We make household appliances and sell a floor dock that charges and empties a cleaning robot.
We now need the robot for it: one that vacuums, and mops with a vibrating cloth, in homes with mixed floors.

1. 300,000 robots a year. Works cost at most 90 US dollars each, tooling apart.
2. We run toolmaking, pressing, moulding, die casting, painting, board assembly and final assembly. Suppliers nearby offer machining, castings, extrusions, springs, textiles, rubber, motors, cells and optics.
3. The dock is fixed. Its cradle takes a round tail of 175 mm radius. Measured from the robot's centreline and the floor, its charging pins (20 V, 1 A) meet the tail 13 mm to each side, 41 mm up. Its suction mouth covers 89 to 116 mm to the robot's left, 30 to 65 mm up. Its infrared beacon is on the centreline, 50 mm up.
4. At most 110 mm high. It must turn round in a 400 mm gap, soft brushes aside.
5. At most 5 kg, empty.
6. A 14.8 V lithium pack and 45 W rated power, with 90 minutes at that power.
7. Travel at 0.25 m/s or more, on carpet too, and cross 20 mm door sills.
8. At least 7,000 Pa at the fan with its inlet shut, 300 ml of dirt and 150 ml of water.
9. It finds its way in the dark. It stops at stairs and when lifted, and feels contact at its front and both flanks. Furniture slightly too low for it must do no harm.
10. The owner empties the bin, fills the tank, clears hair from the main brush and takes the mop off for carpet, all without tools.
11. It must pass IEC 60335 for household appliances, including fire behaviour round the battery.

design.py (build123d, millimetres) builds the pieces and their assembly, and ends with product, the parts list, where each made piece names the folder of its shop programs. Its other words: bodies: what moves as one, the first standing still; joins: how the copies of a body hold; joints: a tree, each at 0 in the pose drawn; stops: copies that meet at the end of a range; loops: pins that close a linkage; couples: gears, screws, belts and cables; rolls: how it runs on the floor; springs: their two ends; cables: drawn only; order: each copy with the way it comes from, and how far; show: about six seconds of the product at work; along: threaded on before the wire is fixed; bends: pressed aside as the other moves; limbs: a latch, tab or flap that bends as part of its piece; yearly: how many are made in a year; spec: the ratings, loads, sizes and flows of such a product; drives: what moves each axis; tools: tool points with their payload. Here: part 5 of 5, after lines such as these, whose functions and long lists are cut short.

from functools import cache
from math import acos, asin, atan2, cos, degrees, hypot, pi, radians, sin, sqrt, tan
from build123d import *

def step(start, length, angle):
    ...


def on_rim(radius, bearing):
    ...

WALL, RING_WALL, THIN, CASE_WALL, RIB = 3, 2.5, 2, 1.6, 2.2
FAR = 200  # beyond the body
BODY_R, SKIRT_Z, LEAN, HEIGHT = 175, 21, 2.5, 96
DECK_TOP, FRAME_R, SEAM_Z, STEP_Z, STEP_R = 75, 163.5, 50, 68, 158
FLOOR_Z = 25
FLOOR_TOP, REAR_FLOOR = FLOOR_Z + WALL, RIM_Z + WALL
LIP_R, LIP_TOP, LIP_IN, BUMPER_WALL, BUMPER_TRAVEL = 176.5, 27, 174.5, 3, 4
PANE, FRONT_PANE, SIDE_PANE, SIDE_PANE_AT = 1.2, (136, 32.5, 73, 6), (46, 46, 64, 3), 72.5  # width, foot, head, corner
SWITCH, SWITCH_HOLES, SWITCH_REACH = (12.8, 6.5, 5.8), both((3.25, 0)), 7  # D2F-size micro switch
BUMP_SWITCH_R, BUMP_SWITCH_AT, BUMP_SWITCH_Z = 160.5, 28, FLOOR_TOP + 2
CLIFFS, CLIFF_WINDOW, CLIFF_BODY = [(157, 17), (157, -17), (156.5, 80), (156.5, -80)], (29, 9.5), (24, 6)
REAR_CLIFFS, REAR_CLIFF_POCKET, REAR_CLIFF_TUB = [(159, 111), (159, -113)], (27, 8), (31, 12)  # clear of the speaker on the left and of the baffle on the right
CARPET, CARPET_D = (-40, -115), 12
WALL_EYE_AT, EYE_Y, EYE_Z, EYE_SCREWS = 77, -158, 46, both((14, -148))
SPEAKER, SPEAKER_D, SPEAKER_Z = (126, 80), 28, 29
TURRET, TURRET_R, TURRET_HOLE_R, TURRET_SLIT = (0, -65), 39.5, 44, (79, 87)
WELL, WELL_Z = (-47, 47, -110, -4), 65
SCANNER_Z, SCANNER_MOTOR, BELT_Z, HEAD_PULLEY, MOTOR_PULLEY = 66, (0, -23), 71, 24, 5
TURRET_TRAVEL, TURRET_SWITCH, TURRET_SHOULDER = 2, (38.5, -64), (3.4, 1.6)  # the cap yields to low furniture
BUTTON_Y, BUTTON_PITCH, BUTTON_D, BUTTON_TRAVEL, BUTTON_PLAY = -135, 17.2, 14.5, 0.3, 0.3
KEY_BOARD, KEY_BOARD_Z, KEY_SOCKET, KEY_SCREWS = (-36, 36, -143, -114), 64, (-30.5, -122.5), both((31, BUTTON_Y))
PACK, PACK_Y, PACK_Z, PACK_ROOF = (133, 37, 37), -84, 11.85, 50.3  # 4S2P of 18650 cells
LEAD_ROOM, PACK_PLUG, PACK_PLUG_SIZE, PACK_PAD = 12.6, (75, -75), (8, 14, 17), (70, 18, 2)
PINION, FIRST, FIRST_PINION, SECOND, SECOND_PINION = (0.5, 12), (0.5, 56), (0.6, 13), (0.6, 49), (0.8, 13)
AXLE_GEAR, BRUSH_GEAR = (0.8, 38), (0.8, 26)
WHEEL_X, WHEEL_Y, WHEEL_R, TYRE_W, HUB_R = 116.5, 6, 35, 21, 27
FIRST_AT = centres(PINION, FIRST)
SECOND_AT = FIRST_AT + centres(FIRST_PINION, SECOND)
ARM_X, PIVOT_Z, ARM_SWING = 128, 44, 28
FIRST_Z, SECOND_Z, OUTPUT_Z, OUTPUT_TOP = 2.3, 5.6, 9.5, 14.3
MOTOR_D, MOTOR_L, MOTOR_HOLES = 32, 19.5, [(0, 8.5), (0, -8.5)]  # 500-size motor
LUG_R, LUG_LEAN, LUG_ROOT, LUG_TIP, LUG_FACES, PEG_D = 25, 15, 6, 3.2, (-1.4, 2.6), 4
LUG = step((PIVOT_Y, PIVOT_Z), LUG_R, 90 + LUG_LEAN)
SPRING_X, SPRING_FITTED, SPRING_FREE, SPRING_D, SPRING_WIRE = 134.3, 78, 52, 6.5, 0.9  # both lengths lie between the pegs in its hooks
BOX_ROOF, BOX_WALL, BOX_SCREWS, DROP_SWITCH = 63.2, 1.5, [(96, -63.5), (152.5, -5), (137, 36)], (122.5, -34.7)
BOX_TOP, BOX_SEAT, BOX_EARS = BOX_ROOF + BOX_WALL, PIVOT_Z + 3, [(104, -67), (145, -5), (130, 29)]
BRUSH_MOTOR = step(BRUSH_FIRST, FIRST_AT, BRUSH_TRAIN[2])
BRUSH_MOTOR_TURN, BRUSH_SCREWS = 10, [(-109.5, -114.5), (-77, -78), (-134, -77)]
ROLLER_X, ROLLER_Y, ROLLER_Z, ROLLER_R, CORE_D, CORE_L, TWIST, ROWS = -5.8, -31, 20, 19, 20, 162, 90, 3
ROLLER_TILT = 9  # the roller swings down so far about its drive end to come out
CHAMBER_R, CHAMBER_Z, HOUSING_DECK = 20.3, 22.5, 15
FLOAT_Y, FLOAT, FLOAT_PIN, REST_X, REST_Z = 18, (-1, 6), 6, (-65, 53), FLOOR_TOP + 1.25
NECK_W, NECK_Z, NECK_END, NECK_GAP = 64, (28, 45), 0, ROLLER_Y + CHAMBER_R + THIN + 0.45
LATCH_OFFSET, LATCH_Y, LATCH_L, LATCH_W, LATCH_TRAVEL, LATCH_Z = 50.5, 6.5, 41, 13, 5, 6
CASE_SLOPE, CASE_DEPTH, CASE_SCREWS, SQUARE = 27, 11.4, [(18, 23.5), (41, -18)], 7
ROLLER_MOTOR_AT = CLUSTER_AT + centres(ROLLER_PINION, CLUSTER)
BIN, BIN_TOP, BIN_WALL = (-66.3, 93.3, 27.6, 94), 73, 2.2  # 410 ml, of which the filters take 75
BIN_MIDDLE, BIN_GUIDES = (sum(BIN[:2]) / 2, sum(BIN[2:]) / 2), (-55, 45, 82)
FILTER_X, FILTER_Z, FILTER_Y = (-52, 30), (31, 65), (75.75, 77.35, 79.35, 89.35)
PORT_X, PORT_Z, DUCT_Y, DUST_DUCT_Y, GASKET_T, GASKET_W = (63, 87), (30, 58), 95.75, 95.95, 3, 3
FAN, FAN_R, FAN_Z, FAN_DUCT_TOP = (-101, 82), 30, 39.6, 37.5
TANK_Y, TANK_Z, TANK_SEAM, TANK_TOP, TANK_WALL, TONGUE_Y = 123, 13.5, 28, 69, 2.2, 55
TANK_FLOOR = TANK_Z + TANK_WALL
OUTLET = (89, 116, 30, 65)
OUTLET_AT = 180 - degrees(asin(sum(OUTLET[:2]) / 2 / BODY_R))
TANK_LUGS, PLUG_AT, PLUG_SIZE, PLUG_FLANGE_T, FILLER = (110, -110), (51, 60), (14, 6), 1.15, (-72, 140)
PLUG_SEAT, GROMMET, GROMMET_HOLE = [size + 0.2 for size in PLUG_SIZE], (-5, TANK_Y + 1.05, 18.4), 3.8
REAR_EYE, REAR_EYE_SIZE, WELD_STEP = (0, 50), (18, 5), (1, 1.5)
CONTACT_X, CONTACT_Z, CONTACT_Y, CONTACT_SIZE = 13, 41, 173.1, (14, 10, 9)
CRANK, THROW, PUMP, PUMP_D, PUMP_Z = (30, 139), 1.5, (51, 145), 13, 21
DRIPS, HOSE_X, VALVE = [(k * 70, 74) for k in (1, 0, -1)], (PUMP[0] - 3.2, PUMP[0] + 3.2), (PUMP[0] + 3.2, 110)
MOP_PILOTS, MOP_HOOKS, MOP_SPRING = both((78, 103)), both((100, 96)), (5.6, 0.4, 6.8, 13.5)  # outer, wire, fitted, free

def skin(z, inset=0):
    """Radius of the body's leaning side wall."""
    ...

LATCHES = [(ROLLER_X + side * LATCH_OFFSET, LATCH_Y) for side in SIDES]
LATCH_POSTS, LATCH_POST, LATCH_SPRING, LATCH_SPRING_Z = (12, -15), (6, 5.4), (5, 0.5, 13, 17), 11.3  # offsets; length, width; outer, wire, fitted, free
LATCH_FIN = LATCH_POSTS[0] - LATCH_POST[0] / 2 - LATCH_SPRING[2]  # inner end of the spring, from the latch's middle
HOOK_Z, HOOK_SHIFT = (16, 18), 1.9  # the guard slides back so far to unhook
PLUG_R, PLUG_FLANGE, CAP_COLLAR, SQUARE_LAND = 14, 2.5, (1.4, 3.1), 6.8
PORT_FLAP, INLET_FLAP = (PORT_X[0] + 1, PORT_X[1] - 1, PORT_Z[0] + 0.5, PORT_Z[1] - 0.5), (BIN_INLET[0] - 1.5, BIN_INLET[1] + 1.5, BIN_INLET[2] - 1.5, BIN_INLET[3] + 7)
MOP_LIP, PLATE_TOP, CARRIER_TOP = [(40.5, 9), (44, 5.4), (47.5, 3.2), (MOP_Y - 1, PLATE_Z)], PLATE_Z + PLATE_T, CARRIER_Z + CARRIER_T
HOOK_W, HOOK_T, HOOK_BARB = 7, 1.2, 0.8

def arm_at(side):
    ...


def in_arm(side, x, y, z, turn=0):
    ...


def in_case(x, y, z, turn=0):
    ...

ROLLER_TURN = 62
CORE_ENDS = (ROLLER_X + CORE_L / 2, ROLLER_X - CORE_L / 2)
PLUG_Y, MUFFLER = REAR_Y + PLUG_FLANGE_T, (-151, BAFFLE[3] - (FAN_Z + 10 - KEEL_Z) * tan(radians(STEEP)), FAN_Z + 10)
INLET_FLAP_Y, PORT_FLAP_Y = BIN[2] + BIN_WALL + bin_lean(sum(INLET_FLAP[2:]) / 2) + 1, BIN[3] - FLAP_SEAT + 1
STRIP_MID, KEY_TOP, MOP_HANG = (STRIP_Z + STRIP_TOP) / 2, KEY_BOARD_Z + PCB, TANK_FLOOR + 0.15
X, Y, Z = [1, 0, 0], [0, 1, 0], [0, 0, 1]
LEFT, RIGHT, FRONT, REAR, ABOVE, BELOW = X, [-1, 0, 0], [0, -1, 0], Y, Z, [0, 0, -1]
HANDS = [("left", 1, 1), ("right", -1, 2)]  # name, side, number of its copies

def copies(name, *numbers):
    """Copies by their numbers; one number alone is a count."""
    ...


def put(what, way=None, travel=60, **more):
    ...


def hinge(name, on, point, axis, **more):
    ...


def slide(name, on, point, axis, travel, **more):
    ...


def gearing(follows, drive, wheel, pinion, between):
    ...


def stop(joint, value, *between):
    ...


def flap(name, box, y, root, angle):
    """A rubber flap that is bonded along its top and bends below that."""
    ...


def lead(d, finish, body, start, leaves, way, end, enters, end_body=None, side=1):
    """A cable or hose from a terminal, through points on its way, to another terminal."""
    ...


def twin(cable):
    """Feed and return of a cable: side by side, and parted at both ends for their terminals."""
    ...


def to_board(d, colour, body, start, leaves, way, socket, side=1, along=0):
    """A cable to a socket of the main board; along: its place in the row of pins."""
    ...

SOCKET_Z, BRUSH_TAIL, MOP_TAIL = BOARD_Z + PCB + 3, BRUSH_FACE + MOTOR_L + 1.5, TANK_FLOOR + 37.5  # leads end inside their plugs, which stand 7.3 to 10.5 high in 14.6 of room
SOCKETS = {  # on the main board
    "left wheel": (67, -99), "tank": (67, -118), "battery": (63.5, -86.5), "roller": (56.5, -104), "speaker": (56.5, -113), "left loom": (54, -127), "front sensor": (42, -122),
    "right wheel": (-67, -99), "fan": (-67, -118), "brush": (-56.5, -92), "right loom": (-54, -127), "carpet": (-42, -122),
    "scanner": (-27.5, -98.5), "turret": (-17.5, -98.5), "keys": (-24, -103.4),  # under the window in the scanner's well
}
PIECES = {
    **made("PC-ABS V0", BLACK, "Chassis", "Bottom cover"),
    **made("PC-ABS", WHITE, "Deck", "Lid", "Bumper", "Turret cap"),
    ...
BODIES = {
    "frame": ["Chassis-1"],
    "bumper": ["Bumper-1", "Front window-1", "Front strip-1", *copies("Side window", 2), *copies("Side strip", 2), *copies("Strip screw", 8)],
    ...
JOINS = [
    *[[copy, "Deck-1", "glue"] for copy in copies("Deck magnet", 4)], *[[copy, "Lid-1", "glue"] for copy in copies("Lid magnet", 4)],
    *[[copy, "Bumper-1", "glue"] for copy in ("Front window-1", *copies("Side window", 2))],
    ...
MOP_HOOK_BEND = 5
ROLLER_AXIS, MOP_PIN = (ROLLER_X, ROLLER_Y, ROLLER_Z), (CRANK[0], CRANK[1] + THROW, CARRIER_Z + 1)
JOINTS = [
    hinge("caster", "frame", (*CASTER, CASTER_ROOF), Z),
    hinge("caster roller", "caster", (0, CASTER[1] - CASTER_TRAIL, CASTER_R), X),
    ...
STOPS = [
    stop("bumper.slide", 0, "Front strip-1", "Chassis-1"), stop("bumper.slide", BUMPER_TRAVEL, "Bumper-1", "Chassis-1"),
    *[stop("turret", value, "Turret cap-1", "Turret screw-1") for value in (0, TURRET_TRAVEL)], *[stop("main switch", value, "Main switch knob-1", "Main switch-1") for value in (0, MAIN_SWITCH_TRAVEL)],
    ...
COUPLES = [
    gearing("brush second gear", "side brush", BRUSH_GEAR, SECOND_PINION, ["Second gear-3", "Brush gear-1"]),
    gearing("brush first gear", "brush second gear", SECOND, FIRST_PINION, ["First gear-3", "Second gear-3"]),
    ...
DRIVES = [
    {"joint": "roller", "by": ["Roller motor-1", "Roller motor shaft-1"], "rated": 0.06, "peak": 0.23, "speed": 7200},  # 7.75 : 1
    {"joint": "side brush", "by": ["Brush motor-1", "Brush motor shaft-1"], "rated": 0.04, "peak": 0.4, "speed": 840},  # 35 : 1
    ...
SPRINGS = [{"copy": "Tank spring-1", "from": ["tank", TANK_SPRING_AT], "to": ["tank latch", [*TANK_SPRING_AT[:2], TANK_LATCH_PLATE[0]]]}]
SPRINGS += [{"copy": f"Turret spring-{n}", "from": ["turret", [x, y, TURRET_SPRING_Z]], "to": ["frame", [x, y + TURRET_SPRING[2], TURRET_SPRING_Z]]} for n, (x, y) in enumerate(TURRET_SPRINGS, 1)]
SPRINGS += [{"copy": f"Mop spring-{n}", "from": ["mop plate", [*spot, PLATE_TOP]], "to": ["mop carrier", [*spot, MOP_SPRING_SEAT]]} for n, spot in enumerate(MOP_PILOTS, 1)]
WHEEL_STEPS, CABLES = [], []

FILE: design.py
for hand, side, n in HANDS:
    Hand, arm, out, inward = hand.title(), f"{hand} arm", [side, 0, 0], [-side, 0, 0]
    pins, motor_screws, arm_screws = copies("Gear pin", 2 * n - 1, 2 * n), copies("Motor screw", 2 * n - 1, 2 * n), copies("Arm screw", 3 * n - 2, 3 * n - 1, 3 * n)
    latch_x, latch_y = LATCHES[n - 1]
    BODIES |= {
        arm: [f"{Hand} arm-1", f"{Hand} arm cover-1", f"Wheel motor-{n}", f"Axle bearing outer-{n}", *pins, *motor_screws, *arm_screws],
        f"{hand} wheel": [f"{name}-{n}" for name in ("Wheel", "Tyre", "Axle gear", "Axle bearing inner", "Wheel screw")],
        f"{hand} second gear": [f"Second gear-{n}"], f"{hand} first gear": [f"First gear-{n}"], f"{hand} rotor": [f"Wheel motor shaft-{n}", f"Motor pinion-{n}"],
        f"{hand} latch": [f"{Hand} latch-1", *copies("Latch washer", 2 * n - 1, 2 * n), *copies("Latch screw", 2 * n - 1, 2 * n)],
    }
    JOINS += [[f"Tyre-{n}", f"Wheel-{n}", "overmould"], [f"Motor pinion-{n}", f"Wheel motor shaft-{n}", "press"], [f"Axle bearing outer-{n}", f"{Hand} arm-1", "press"],
              *[[copy, f"{Hand} arm-1", "press"] for copy in pins]]
    JOINTS += [
        hinge(arm, "frame", arm_at(side).position, RIGHT, range=[0, ARM_SWING], lifted=True),
        hinge(f"{hand} wheel", arm, (side * WHEEL_X, WHEEL_Y, WHEEL_R), X),
        hinge(f"{hand} second gear", arm, in_arm(side, SECOND_AT, 0, OUTPUT_Z).position, X),
        hinge(f"{hand} first gear", arm, in_arm(side, FIRST_AT, 0, SECOND_Z).position, X),
        hinge(f"{hand} rotor", arm, arm_at(side).position, X),
        slide(f"{hand} latch", "roller unit", (latch_x, latch_y, HOUSING_DECK), inward, [0, LATCH_TRAVEL]),
    ]
    STOPS += [stop(arm, value, f"{Hand} arm-1", f"{Hand} wheel box-1") for value in (0, ARM_SWING)]
    STOPS += [stop(f"{hand} latch", value, f"{Hand} latch-1", "Roller housing-1") for value in (0, LATCH_TRAVEL)]
    COUPLES += [
        gearing(f"{hand} second gear", f"{hand} wheel", AXLE_GEAR, SECOND_PINION, [f"Second gear-{n}", f"Axle gear-{n}"]),
        gearing(f"{hand} first gear", f"{hand} second gear", SECOND, FIRST_PINION, [f"First gear-{n}", f"Second gear-{n}"]),
        gearing(f"{hand} rotor", f"{hand} first gear", FIRST, PINION, [f"Motor pinion-{n}", f"First gear-{n}"]),
    ]
    DRIVES.append({"joint": f"{hand} wheel", "by": [f"Wheel motor-{n}", f"Wheel motor shaft-{n}"], "rated": 0.15, "peak": 0.6, "speed": 490})  # 51 : 1, 0.3 m/s
    SPRINGS += [
        {"copy": f"Wheel spring-{n}", "from": [arm, [side * SPRING_X, LUG[0] + PEG_D / 2, LUG[1]]], "to": ["frame", [side * SPRING_X, LUG[0] + PEG_D / 2 + SPRING_FITTED, LUG[1]]]},
        {"copy": f"Latch spring-{n}", "from": ["roller unit", [latch_x + side * LATCH_FIN, latch_y, LATCH_SPRING_Z]], "to": [f"{hand} latch", [latch_x + side * (LATCH_FIN + LATCH_SPRING[2]), latch_y, LATCH_SPRING_Z]]},
    ]
    WHEEL_STEPS += [
        {"group": f"{hand} tyre", "steps": [put(f"Wheel-{n}"), put(f"Tyre-{n}", in_place="poured")]},  # injected over the wheel
        {"group": arm, "steps": [
            put(f"{Hand} arm-1"), put([f"Axle bearing outer-{n}", f"Axle bearing inner-{n}"], inward, 10), put(pins, out, 20), put([f"Wheel motor-{n}", f"Wheel motor shaft-{n}"], inward, 40),
            put(motor_screws, out, 15), put(f"Motor pinion-{n}", out, 15), put(f"First gear-{n}", out, 20), put(f"Second gear-{n}", out, 20), put(f"Axle gear-{n}", out, 40),
            put(f"{Hand} arm cover-1", out, 15), put(arm_screws, out, 15), put(f"@{hand} tyre", inward, 30), put(f"Wheel screw-{n}", inward, 15)]},
        {"group": f"{hand} box", "steps": [put(f"{Hand} wheel box-1"), put([f"Drop switch-{n}", f"Drop switch lever-{n}"], ABOVE, 10), put(copies("Switch screw", 2 * n + 3, 2 * n + 4), ABOVE, 15)]},
    ]
    flank = [(150.8, -50, 43), (148.5, -68, 44), (138, -81, 47), (118, -106, 55), (90, -114, 63.5), (66, -123, 68)]  # round the wheel box
    CABLES += [
        *twin(to_board(3, "black", arm, in_arm(1, 10, 0, -MOTOR_L - 6).position, RIGHT, [(91, -46, 49), (86, -60, 61), (79, -84, 67.5)], f"{hand} wheel", side, 2.5)),
        *twin(to_board(1.6, "blue", "frame", (DROP_SWITCH[0], DROP_SWITCH[1] + SWITCH[1] / 2, BOX_TOP + SWITCH[2] / 2), REAR, [(116, -25.5, 68), (106, -31, 68.3), (92, -55, 68.5), (78, -92, 68.5)], f"{hand} wheel", side, -5)),
        to_board(1.6, "yellow", "frame", (*on_rim(*CLIFFS[0]), FLOOR_Z + 11), ABOVE, [(52, -146, 56), (51, -136, 68)], f"{hand} loom", side, -3.75),
        to_board(1.6, "yellow", "frame", (*on_rim(*CLIFFS[2]), FLOOR_Z + 11), ABOVE, [(153, -36, 42), *flank], f"{hand} loom", side, -2.5),
        to_board(1.6, "yellow", "frame", (*on_rim(REAR_CLIFFS[n - 1][0], side * REAR_CLIFFS[n - 1][1]), FLOOR_Z + 11), ABOVE,  # over the muffler, then along the wheel box
                 [(147.8, 58, 50), (147.8, 54.5, 61), (147.8, 48, 66.5), (147.8, 37, 65), (149.5, 22, 59), (151, 0, 54.5), (149.9, -28, 51.5), (149.8, -46, 49), (148.6, -67, 47.6),
                  *[(x - 1.2, y + 1.2, z + 0.9) for x, y, z in flank[2:]]], f"{hand} loom", side),
        to_board(1.6, "white", "frame", (152.7, -44, 48), (-0.2, -1, -0.2), [(x, y, z + 1.8) for x, y, z in flank[1:]], f"{hand} loom", side, -1.25),
        *twin(to_board(1.6, "blue", "frame", (*on_rim(BUMP_SWITCH_R - SWITCH[1] / 2, BUMP_SWITCH_AT), BUMP_SWITCH_Z + SWITCH[2] / 2), (-0.47, 0.88, 0), [(70, -132.5, 43), (68, -132, 59), (62.5, -129.5, 68)], f"{hand} loom", side, 2.9)),
    ]

for d, colour, pin in ((1.7, "red", 3.96), (1, "white", 0), (1.7, "black", -3.96)):  # the pack's lead lies in a loop, so that the pack comes out before it is unplugged
    x, y, roof, (u, v) = PACK_PLUG[0], PACK_PLUG[1] + pin, PACK_ROOF + WALL, SOCKETS["battery"]  # its plug lies flat on the board
    CABLES += [
        lead(d, f"{colour} rubber", "frame", (PACK[0] / 2, -90 + pin, 42), LEFT, [(x, -92 + pin, 33), (x, -92 + pin, 24), (x, -84 + pin, 17), (x, y, 25)], (x, y, roof - PACK_PLUG_SIZE[2]), ABOVE),
        lead(d, f"{colour} rubber", "frame", (x, y, roof + 1.2), ABOVE, [(x + 1, y + 4, 61.5), (x + 1, -61, 64 + pin / 2), (70 - pin / 2, -54.5, 64 + pin / 2), (u - pin, -61, 62.5), (u - pin, -70, 62)], (u - pin, v + 1.5, SOCKET_Z), FRONT),
    ]

CABLES += [
    to_board(1.5, "red", "roller unit", in_case(ROLLER_MOTOR_AT, 10.35, -39.5).position, RIGHT, [(39, -8, 53), (54, -26, 57), (54, -50, 62), (52.5, -72, 67.5), (51.3, -86, 68), (51.3, -97, 68)], "roller", along=1.25),
    to_board(1.5, "black", "roller unit", in_case(ROLLER_MOTOR_AT, -10.35, -39.5).position, RIGHT, [(38, 3, 39), (37.5, -9, 53), (54, -26, 55.4), (54, -50, 60.4), (52.5, -72, 66), (51.3, -86, 66.4), (51.3, -98, 66.4)], "roller", along=-1.25),
    to_board(1.2, "red", "frame", (*step(BRUSH_MOTOR, 12.5, BRUSH_MOTOR_TURN), BRUSH_TAIL), ABOVE, [(-76, -88, 69.3), (-64, -91, 68)], "brush", along=1),
    to_board(1.2, "black", "frame", (*step(BRUSH_MOTOR, -12.5, BRUSH_MOTOR_TURN), BRUSH_TAIL), ABOVE, [(-104, -85, 69), (-80, -91, 69.3), (-64, -93, 68)], "brush", along=-1),
    *twin(to_board(3, "black", "frame", (FAN[0] + 2, FAN[1] - 19, FAN_Z + 25), FRONT, [(-95, 40, 65), (-88, -20, 65), (-85, -52, 66), (-75, -72, 66), (-74, -105, 67.5)], "fan")),
    *twin(to_board(3, "grey", "frame", (-29, TURRET[1], SCANNER_Z + 1.5), RIGHT, [(-35.5, -72, 68), (-35.5, -86, 69), (-31, -95, 69.5)], "scanner")),
    *twin(to_board(1.6, "blue", "frame", (TURRET_SWITCH[0] - SWITCH[0] / 2, TURRET_SWITCH[1] - 2, WELL_Z + 3), (-0.2, -1, 0), [(33, -76, 68), (34, -90, 68), (22, -99, 69), (-10, -99, 69.5)], "turret")),
    # The keys' lead is passed up through the well's window beforehand, and plugged in from above once the deck is on
    *twin(to_board(2.4, "grey", "frame", (*KEY_SOCKET, KEY_TOP + 2), RIGHT, [(-39, -121, 67), (-42, -115, 61.5), (-36, -107, 60.3), (-31.5, -103.5, 64), (-29.5, -104, 69.5)], "keys")),
    to_board(2, "grey", "frame", (29, EYE_Y + 2.5, EYE_Z + 12), (1, 0.3, 0), [(39.5, -146, 64), (41.5, -131, 69.5)], "front sensor"),
    to_board(1.6, "white", "frame", (*CARPET, FLOOR_TOP + 4), ABOVE, [(-54, -119, 44), (-72, -122, 49), (-77, -124, 61), (-64, -123, 69), (-50, -122, 68)], "carpet"),
    *twin(to_board(1.6, "white", "frame", (SPEAKER[0] - 9.3, SPEAKER[1] - 9.3, SPEAKER_Z + 3), ABOVE, [(104, 58, 52), (99, 40, 61), (99, -20, 61), (84, -70, 65), (64, -107, 68)], "speaker")),
    *twin(to_board(3, "black", "frame", (PLUG_AT[0] + 3, PLUG_Y - 6, PLUG_AT[1]), FRONT, [(66, 105, 65.5), (88, 104, 66), (99.5, 92, 66), (99, 70, 66), (99, 30, 66), (99, -20, 66), (90, -60, 67), (76, -106, 67.5)], "tank")),
    lead(1, "red rubber", "tank", (PLUG_AT[0] - 6, PLUG_Y + 6, PLUG_AT[1] + 1.5), REAR, [(40, 134, 62), (33, 131, 60)], (CRANK[0], CRANK[1] - 9, MOP_TAIL), BELOW),
    lead(1, "black rubber", "tank", (PLUG_AT[0] - 3, PLUG_Y + 6, PLUG_AT[1] + 1.5), REAR, [(43, 138, 62), (34, 144, 60)], (CRANK[0], CRANK[1] + 9, MOP_TAIL), BELOW),
    *twin(lead(1.6, "blue rubber", "tank", (PLUG_AT[0] + 4, PLUG_Y + 6, PLUG_AT[1]), REAR, [(52, 137, 57)], (PUMP[0], PUMP[1] - 4.5, PUMP_Z + 22), BELOW)),
    lead(1.4, "red rubber", "tank", (PLUG_AT[0] - 1, PLUG_Y + 6, PLUG_AT[1] - 1.8), REAR, [(46, 141, 57), (42, 156, 48), (24, 162, 45.5)], (CONTACT_X, CONTACT_Y - 5, CONTACT_Z + 4.5), (-1, 1, 0)),
    lead(1.4, "black rubber", "tank", (PLUG_AT[0] - 4.5, PLUG_Y + 6, PLUG_AT[1] - 1.8), REAR, [(45, 141, 55.5), (42, 156, 46), (24, 162, 48), (12, 164, 48), (-5, 164, 46)], (-CONTACT_X, CONTACT_Y - 5, CONTACT_Z + 4.5), (-1, 1, 0)),
    *twin(lead(1.6, "white rubber", "tank", (PLUG_AT[0] + 1.5, PLUG_Y + 6, PLUG_AT[1] - 1.8), REAR, [(48, 141, 55), (44, 156, 50.5), (26, 163, 50.5), (14, 165, 50.5)], (6, CONTACT_Y - 5, REAR_EYE[1]), (-1, 1, 0))),
    lead(2.5, "clear", "tank", (GROMMET[0], TANK_Y + 8, GROMMET[2] - 1), FRONT, [(GROMMET[0], TANK_Y + 3.5, GROMMET[2]), GROMMET, (GROMMET[0], TANK_Y - 1.5, GROMMET[2]), (3, 114, 17.6), (HOSE_X[0] - 8, 114, 17.6), (HOSE_X[0], 122, 17.8), (HOSE_X[0], 129.6, 26), (HOSE_X[0], 129.6, 46), (HOSE_X[0], 137.3, 53.7)], (HOSE_X[0], PUMP[1], PUMP_Z + 25), BELOW),
    lead(2.5, "clear", "tank", (HOSE_X[1], PUMP[1], PUMP_Z + 25), ABOVE, [(HOSE_X[1], 137.3, 53.7), (HOSE_X[1], 129.6, 46), (HOSE_X[1], 129.6, 26), (HOSE_X[1], 121, 17.6)], (VALVE[0], VALVE[1] + 5, 17.4), FRONT),
    lead(2.5, "clear", "tank", (VALVE[0], VALVE[1] - 5, 17.4), FRONT, [(62, 94, 17.4), (76, 90, 17.4), (83, 82, 17.4)], (DRIPS[0][0] + 4, DRIPS[0][1], 17.4), RIGHT),
    *[lead(2.5, "clear", "tank", (a[0] - 4, a[1], 17.4), RIGHT, [], (b[0] + 4, b[1], 17.4), RIGHT) for a, b in zip(DRIPS, DRIPS[1:])],
]

ORDER = [
    *WHEEL_STEPS,
    {"group": "caster", "steps": [put("Caster fork-1"), put("Caster stem-1", BELOW, 50), put("Caster roller-1", BELOW, 30), put("Caster pin-1", LEFT, 45)]},
    {"group": "brush lid", "steps": [put("Brush case lid-1"), put(["Brush motor-1", "Brush motor shaft-1"], ABOVE, 20), put(copies("Motor screw", 5, 6), BELOW, 15), put("Motor pinion-3", BELOW, 15)]},
    {"group": "brush drive", "steps": [put("Brush case-1"), put(copies("Gear pin", 5, 6), ABOVE, 20), put("Brush gear-1", ABOVE, 40), put("Second gear-3", ABOVE, 20), put("First gear-3", ABOVE, 20), put("@brush lid", ABOVE, 20)]},
    {"group": "side brush", "steps": [put(["Brush hub-1", *copies("Tuft", 3)]), put("Side brush-1", in_place="poured")]},  # injected over hub and tufts
    {"group": "idle end", "steps": [put("Bearing cap-1"), put(["Idle bearing outer-1", "Idle bearing inner-1"], LEFT, 10)]},
    {"group": "roller", "steps": [
        put("Roller core-1"), put("Drive plug-1", LEFT, 15), put("Idle plug-1", RIGHT, 15), put("@idle end", RIGHT, 10),
        *[put(f"{name}-{k + 1}", [0, *step((0, 0), 1, CASE_SLOPE + ROLLER_TURN + 360 * (k + shift) / ROWS)], 30) for name, shift in (("Roller blade", 0), ("Bristle row", 0.5)) for k in range(ROWS)]]},
    {"group": "gear case", "steps": [put("Gear case-1"), put(["Drive bearing outer-1", "Drive bearing inner-1"], LEFT, 20), put("Cluster pin-1", LEFT, 20), put("Roller gear-1", LEFT, 20)]},
    {"group": "guard", "steps": [put("Guard-1"), put("Guard lip-1", in_place="poured")]},  # injected onto the guard
    *[{"group": f"{hand} latch", "steps": [put(f"{hand.title()} latch-1"), put(f"Latch spring-{n}", ABOVE, 15)]} for hand, _, n in HANDS],
    {"group": "roller unit", "steps": [
        put("Roller housing-1"), put("@gear case", LEFT, 50), put("Gear case screw-1", path=[[-9, 0, 0], [0, 0, 20]]), put("Gear case screw-2", path=[[-9, 0, 0], [0, 20, 0]]),
        # The roller goes in as its owner fits it: the square first, then the idle end swings up
        put("@roller", turn={"at": [CORE_ENDS[0] + SQUARE_LAND - 1.2, ROLLER_Y, ROLLER_Z], "axis": FRONT, "angle": ROLLER_TILT}, path=[[-9, 0, -9 * tan(radians(ROLLER_TILT))], [0, 0, -50]]),
        put("@guard", path=[[0, HOOK_SHIFT, 0], [0, 0, -30]]), put("@left latch", BELOW, 25), put("@right latch", BELOW, 25), put(copies("Latch washer", 4), ABOVE, 40), put(copies("Latch screw", 4), ABOVE, 40),
        put(["Roller motor-1", "Roller motor shaft-1"], path=[[-13, 0, 0], [0, 0, 40]]), put(copies("Roller motor screw", 2), LEFT, 20), put("Roller pinion-1", LEFT, 20), put("Roller cluster-1", LEFT, 20),
        put("Gear case lid-1", LEFT, 10), put(copies("Gear lid screw", 2), LEFT, 15), put("Suction duct-1", REAR, 30)]},
    {"group": "bumper", "steps": [put("Bumper-1"), put("Front window-1", FRONT, 10), *[put(f"Side window-{n}", [*on_rim(1, side * SIDE_PANE_AT), 0], 10) for _, side, n in HANDS]]},
    {"group": "keys", "steps": [put("Key board-1"), *[put([f"Key switch-{n}", f"Key plunger-{n}"], ABOVE, 10) for n in (1, 2, 3)]]},
    {"group": "deck", "steps": [
        put("Deck-1"), put(copies("Deck magnet", 4), ABOVE, 10), put(copies("Button", 3), BELOW, 20), put("@keys", BELOW, 30), put(copies("Key board screw", 2), BELOW, 15),
        put(["Turret switch-1", "Turret switch lever-1"], ABOVE, 15), put(copies("Switch screw", 9, 10), ABOVE, 15), put(copies("Turret spring", 2), ABOVE, 15)]},
    {"group": "lid", "steps": [put("Lid-1"), put(copies("Lid magnet", 4), BELOW, 10)]},
    {"group": "fine filter", "steps": [put("Fine filter-1"), put("Filter gasket-2", REAR, 10)]},
    {"group": "bin lid", "steps": [put("Bin lid-1"), put("Bin handle-1", ABOVE, 10), put("Bin gasket-1", BELOW, 25)]},
    {"group": "bin", "steps": [put("Bin-1"), put("Inlet flap-1", ABOVE, 50), put("Port flap-1", REAR, 10), put("Filter mesh-1", ABOVE), put("Filter pad-1", ABOVE), put("@fine filter", ABOVE), put("@bin lid", ABOVE, 25)]},
    {"group": "air duct", "steps": [put("Air duct-1"), put("Filter gasket-1", FRONT, 10), put("Duct gasket-1", BELOW, 10), put("Fan seat-1", ABOVE, 10)]},
    {"group": "main board", "steps": [put("Main board-1"), put(["Main switch-1", "Main switch knob-1"], ABOVE, 10)]},
    {"group": "eccentric", "steps": [put("Eccentric-1"), put("Crank bearing-1", ABOVE, 10)]},
    {"group": "mop drive", "steps": [
        put("Drive plate-1"), put(["Mop motor-1", "Mop motor shaft-1"], ABOVE, 30), put(copies("Mop motor screw", 2), BELOW, 12), put("@eccentric", BELOW, 15), put("Pump-1", ABOVE, 20)]},
    {"group": "hem", "steps": [put("Hem-1"), put("Hem loop tape-1", ABOVE, 10)]},
    {"group": "cloth", "steps": [put("Cloth-1"), put("@hem", ABOVE, 10), put(copies("Loop tape", 3), ABOVE, 10)]},
    {"group": "mop plate", "steps": [put("Mop plate-1"), put(copies("Mop spring", 2), ABOVE, 15), put(["Hem hook tape-1", *copies("Hook tape", 3)], BELOW, 10), put("@cloth", BELOW, 10)]},
    {"group": "tank", "steps": [  # leads and hoses hang out of the hatch, and are joined to the drive before it is screwed in
        put("Tank base-1"), put("Tank shell-1", ABOVE, 20), put(copies("Charging contact", 2), REAR, 12), put("Rear sensor-1", REAR, 12), put("Tank plug-1", FRONT, 12), put("Hose grommet-1", FRONT, 10),
        put("Dust flap-1", REAR, 20), put("Filler plug-1", ABOVE, 12), put("Tank spring-1", ABOVE, 15), put("Tank latch-1", ABOVE, 20), put(copies("Tank latch washer", 2), ABOVE, 10), put(copies("Tank latch screw", 2), ABOVE, 12),
        put(["Check valve-1", *copies("Drip nozzle", 3)], ABOVE, 20), put("@mop drive", BELOW, 50), put(copies("Drive plate screw", 3), BELOW, 12),
        put("Mop carrier-1", BELOW, 20), put(copies("Mop washer", 4), ABOVE, 10), put(copies("Mop screw", 4), ABOVE, 12), put("@mop plate", BELOW, 20)]},
    put("Chassis-1"), put("@caster", BELOW, 55), put("Stem clip-1", RIGHT, 10),
    put([*copies("Cliff sensor", 6), "Carpet sensor-1", "Speaker-1", "Battery connector-1"], ABOVE), put(copies("Wall sensor", 2), ABOVE, 20),
    *[put([f"Bumper switch-{n}", f"Bumper switch lever-{n}"], ABOVE, 30) for n in (1, 2)], put(copies("Switch screw", 4), ABOVE, 30),
    put("Bumper spring-1", FRONT, 15), put(copies("Spring screw", 2), FRONT, 12), put("Front sensor-1", ABOVE, 20), put(copies("Sensor screw", 2), ABOVE, 25),
    put("@left arm", ABOVE, 80), put("@right arm", ABOVE, 80), put("@roller unit", ABOVE, 80), put("@left box", ABOVE, 40), put("@right box", ABOVE, 40), put(copies("Box screw", 6), ABOVE, 35), put(copies("Wheel spring", 2), ABOVE, 15),
    put("@brush drive", ABOVE), put(copies("Brush case screw", 3), ABOVE, 30),
    put("Dust duct-1", FRONT, 20), put("Port gasket-1", FRONT, 10), put("Port gasket-2", REAR, 10), put("Tank socket-1", REAR, 12),
    put("@air duct", ABOVE), put("Duct screw-1", ABOVE, 40), put("Muffler-1", ABOVE, 40), put(["Fan-1", "Impeller-1"], ABOVE, 40), put(copies("Fan screw", 2), ABOVE, 40),
    put("@main board", ABOVE, 25), put(copies("Board screw", 2), ABOVE, 20),
    put("@tank", REAR, 140),
    put("@deck", ABOVE), put(copies("Deck screw", 6), ABOVE, 50),
    put(["Scanner base-1", "Scanner head-1", "Scanner pulley-1"], ABOVE, 30), put("Scanner belt-1", in_place="wound"), put(copies("Scanner screw", 4), ABOVE, 30),  # the belt comes fitted to the scanner
    put("Turret cap-1", ABOVE, 25), put(copies("Turret screw", 4), ABOVE, 25),

    put("@bumper", FRONT, 180), put(["Front strip-1", *copies("Side strip", 2)], BELOW, 25), put(copies("Strip screw", 8), BELOW, 20),
    put("Battery pad-1", BELOW, 50), put("Battery-1", BELOW, 55), put("Bottom cover-1", BELOW, 30), put(copies("Cover screw", 6), BELOW, 30), put("Felt seal-1", BELOW, 20), put("@side brush", BELOW, 20),
    put("@bin", ABOVE), put("@lid", ABOVE, 25),
]

product = {
    "name": "Robot vacuum with vibrating mop",
    "yearly": 300000,
    "pieces": PIECES,
    "bodies": BODIES,
    "joins": JOINS,
    "joints": JOINTS,
    "stops": STOPS,
    "couples": COUPLES,
    "loops": [{"between": ["mop carrier", "mop crank"], "at": MOP_PIN, "axis": Z, "type": "slot", "along": Y}],
    "drives": DRIVES,
    "limbs": [
        flap("Inlet flap", INLET_FLAP, INLET_FLAP_Y, 5, 60), flap("Port flap", PORT_FLAP, PORT_FLAP_Y, 5, 60),
        {"name": "dust flap", "of": "Dust flap-1", "box": [[0, 0, 0], [FAR, FAR, OUTLET[3] - 5]], "at": [*on_rim(skin(OUTLET[3] - 5), OUTLET_AT), OUTLET[3] - 5], "axis": [*step((0, 0), 1, OUTLET_AT + 180), 0], "range": [0, 60]},
        *[{"name": f"{hand} mop hook", "of": "Mop plate-1", "box": [[x - 3, y - 4, PLATE_TOP + 0.1], [x + 3, y + 4, TANK_FLOOR]], "at": [x - side * HOOK_T / 2, y, PLATE_TOP], "axis": [0, -side, 0], "range": [0, MOP_HOOK_BEND]}
          for (hand, side, _), (x, y) in zip(HANDS, MOP_HOOKS)],
    ],
    "springs": SPRINGS,
    "bends": [[copy, "Bumper-1"] for copy in ("Bumper spring-1", *copies("Bumper switch lever", 2))] + [["Drop switch lever-1", "Left arm-1"], ["Drop switch lever-2", "Right arm-1"], ["Suction duct-1", "Chassis-1"], ["Suction duct-1", "Bin-1"], ["Turret switch lever-1", "Turret cap-1"]]
             + [["Tuft-2", row] for row in copies("Bristle row", ROWS)],  # every tuft flicks past the guard's lip and the bristles so, and the combs bend the bristles' tips
    "rolls": {"along": FRONT, "wheels": [["left wheel", "Tyre-1"], ["right wheel", "Tyre-2"], ["caster roller", "Caster roller-1"]]},
    "tools": [{"on": "Bin-1", "at": [*BIN_MIDDLE, SEAM_Z], "payload_kg": 0.2}, {"on": "Tank base-1", "at": [-50, 140, TANK_SEAM], "payload_kg": 0.18}],  # dirt and water
    # Supply: the 14.8 V 5.2 Ah pack (8 A at most) feeds the main board through a 7 A fuse; the dock's 20 V 1 A comes in by the charging contacts and the tank's connector,
    # to a charger chip (0.9 A, 16.8 V, precharge and the pack's thermistor) that works by itself, so it also wakes a flat pack. The main switch cuts the logic's supply, and with it every rail.
    # 14.8 V: wheel motors (an H-bridge each, limited to 1.2 A, wheel cables), roller motor (H-bridge, limited to 3.3 A), fan (own driver, 2 A), brush motor (1.1 A at stall) and
    # mop motor (H-bridge, limited to 0.6 A, tank cable); the controller reads the current of pack, roller, brush and mop, and throttles the fan at 45 W in all; brush and mop each have a self-resetting fuse.
    # 5 V 2 A: speaker amplifier, pump (fused, pulsed to 3 V, tank cable), and, switched off in sleep, scanner and navigation computer. The tank's poles are dead unless a load is driven.
    # 3.3 V 1 A: controller, radio, gyroscope, keys, encoders and wheel-drop switches (wheel cables), cliff and wall sensors and bumper switches (left and right looms), turret switch,
    # front and carpet sensors, and the rear dock receivers (through 330 ohms, tank cable). No brakes: the bridges short the motors. At the power key the controller cuts the motors' rail.
    "cables": CABLES,
    "order": ORDER,
    "show": [
        {"move": {"button 2": BUTTON_TRAVEL}, "seconds": 0.3},
        {"move": {"button 2": 0, "scanner": 360}, "seconds": 0.7},
        {"move": {"roll": 350, "scanner": 1800, "side brush": 1080, "roller": 2880, "fan": 7200, "mop crank": 2880}, "seconds": 3, "steady": True},
        {"move": {"bumper.slide": BUMPER_TRAVEL, "roller unit": FLOAT[1], "scanner": 1980}, "seconds": 0.4},
        {"move": {"roll": 200, "bumper.slide": 0, "roller unit": 0, "scanner": 2700, "side brush": 1800, "roller": 4320, "fan": 10800, "mop crank": 4320}, "seconds": 1.6},
    ],
    "spec": {
        "size": [353, 351, HEIGHT],
        "grams": 4200, "volts": 14.8, "watts": 45,
        "flows": [
            {"of": "air", "in": [ROLLER_X, NECK_END - 8, sum(NECK_Z) / 2], "out": [sum(FILTER_X) / 2, FILTER_Y[0] - 5, sum(FILTER_Z) / 2], "open": {"inlet flap": 60}, "bore": 10},
            {"of": "air", "in": [sum(FILTER_X) / 2, BIN[3] - 1, sum(FILTER_Z) / 2], "out": [*FAN, FAN_Z + 1], "bore": 10},
            {"of": "air", "in": [FAN[0] - FAN_R - 5, FAN[1] - 21, FAN_Z + 10], "out": [-131, 102, SEAM_Z + 5], "bore": 8},
            {"of": "air", "in": [sum(PORT_X) / 2, BIN[3] - 10, sum(PORT_Z) / 2], "out": [*on_rim(BODY_R - 9, OUTLET_AT), sum(PORT_Z) / 2], "open": {"port flap": 60, "dust flap": 60}, "bore": 8},
        ],
    },
}
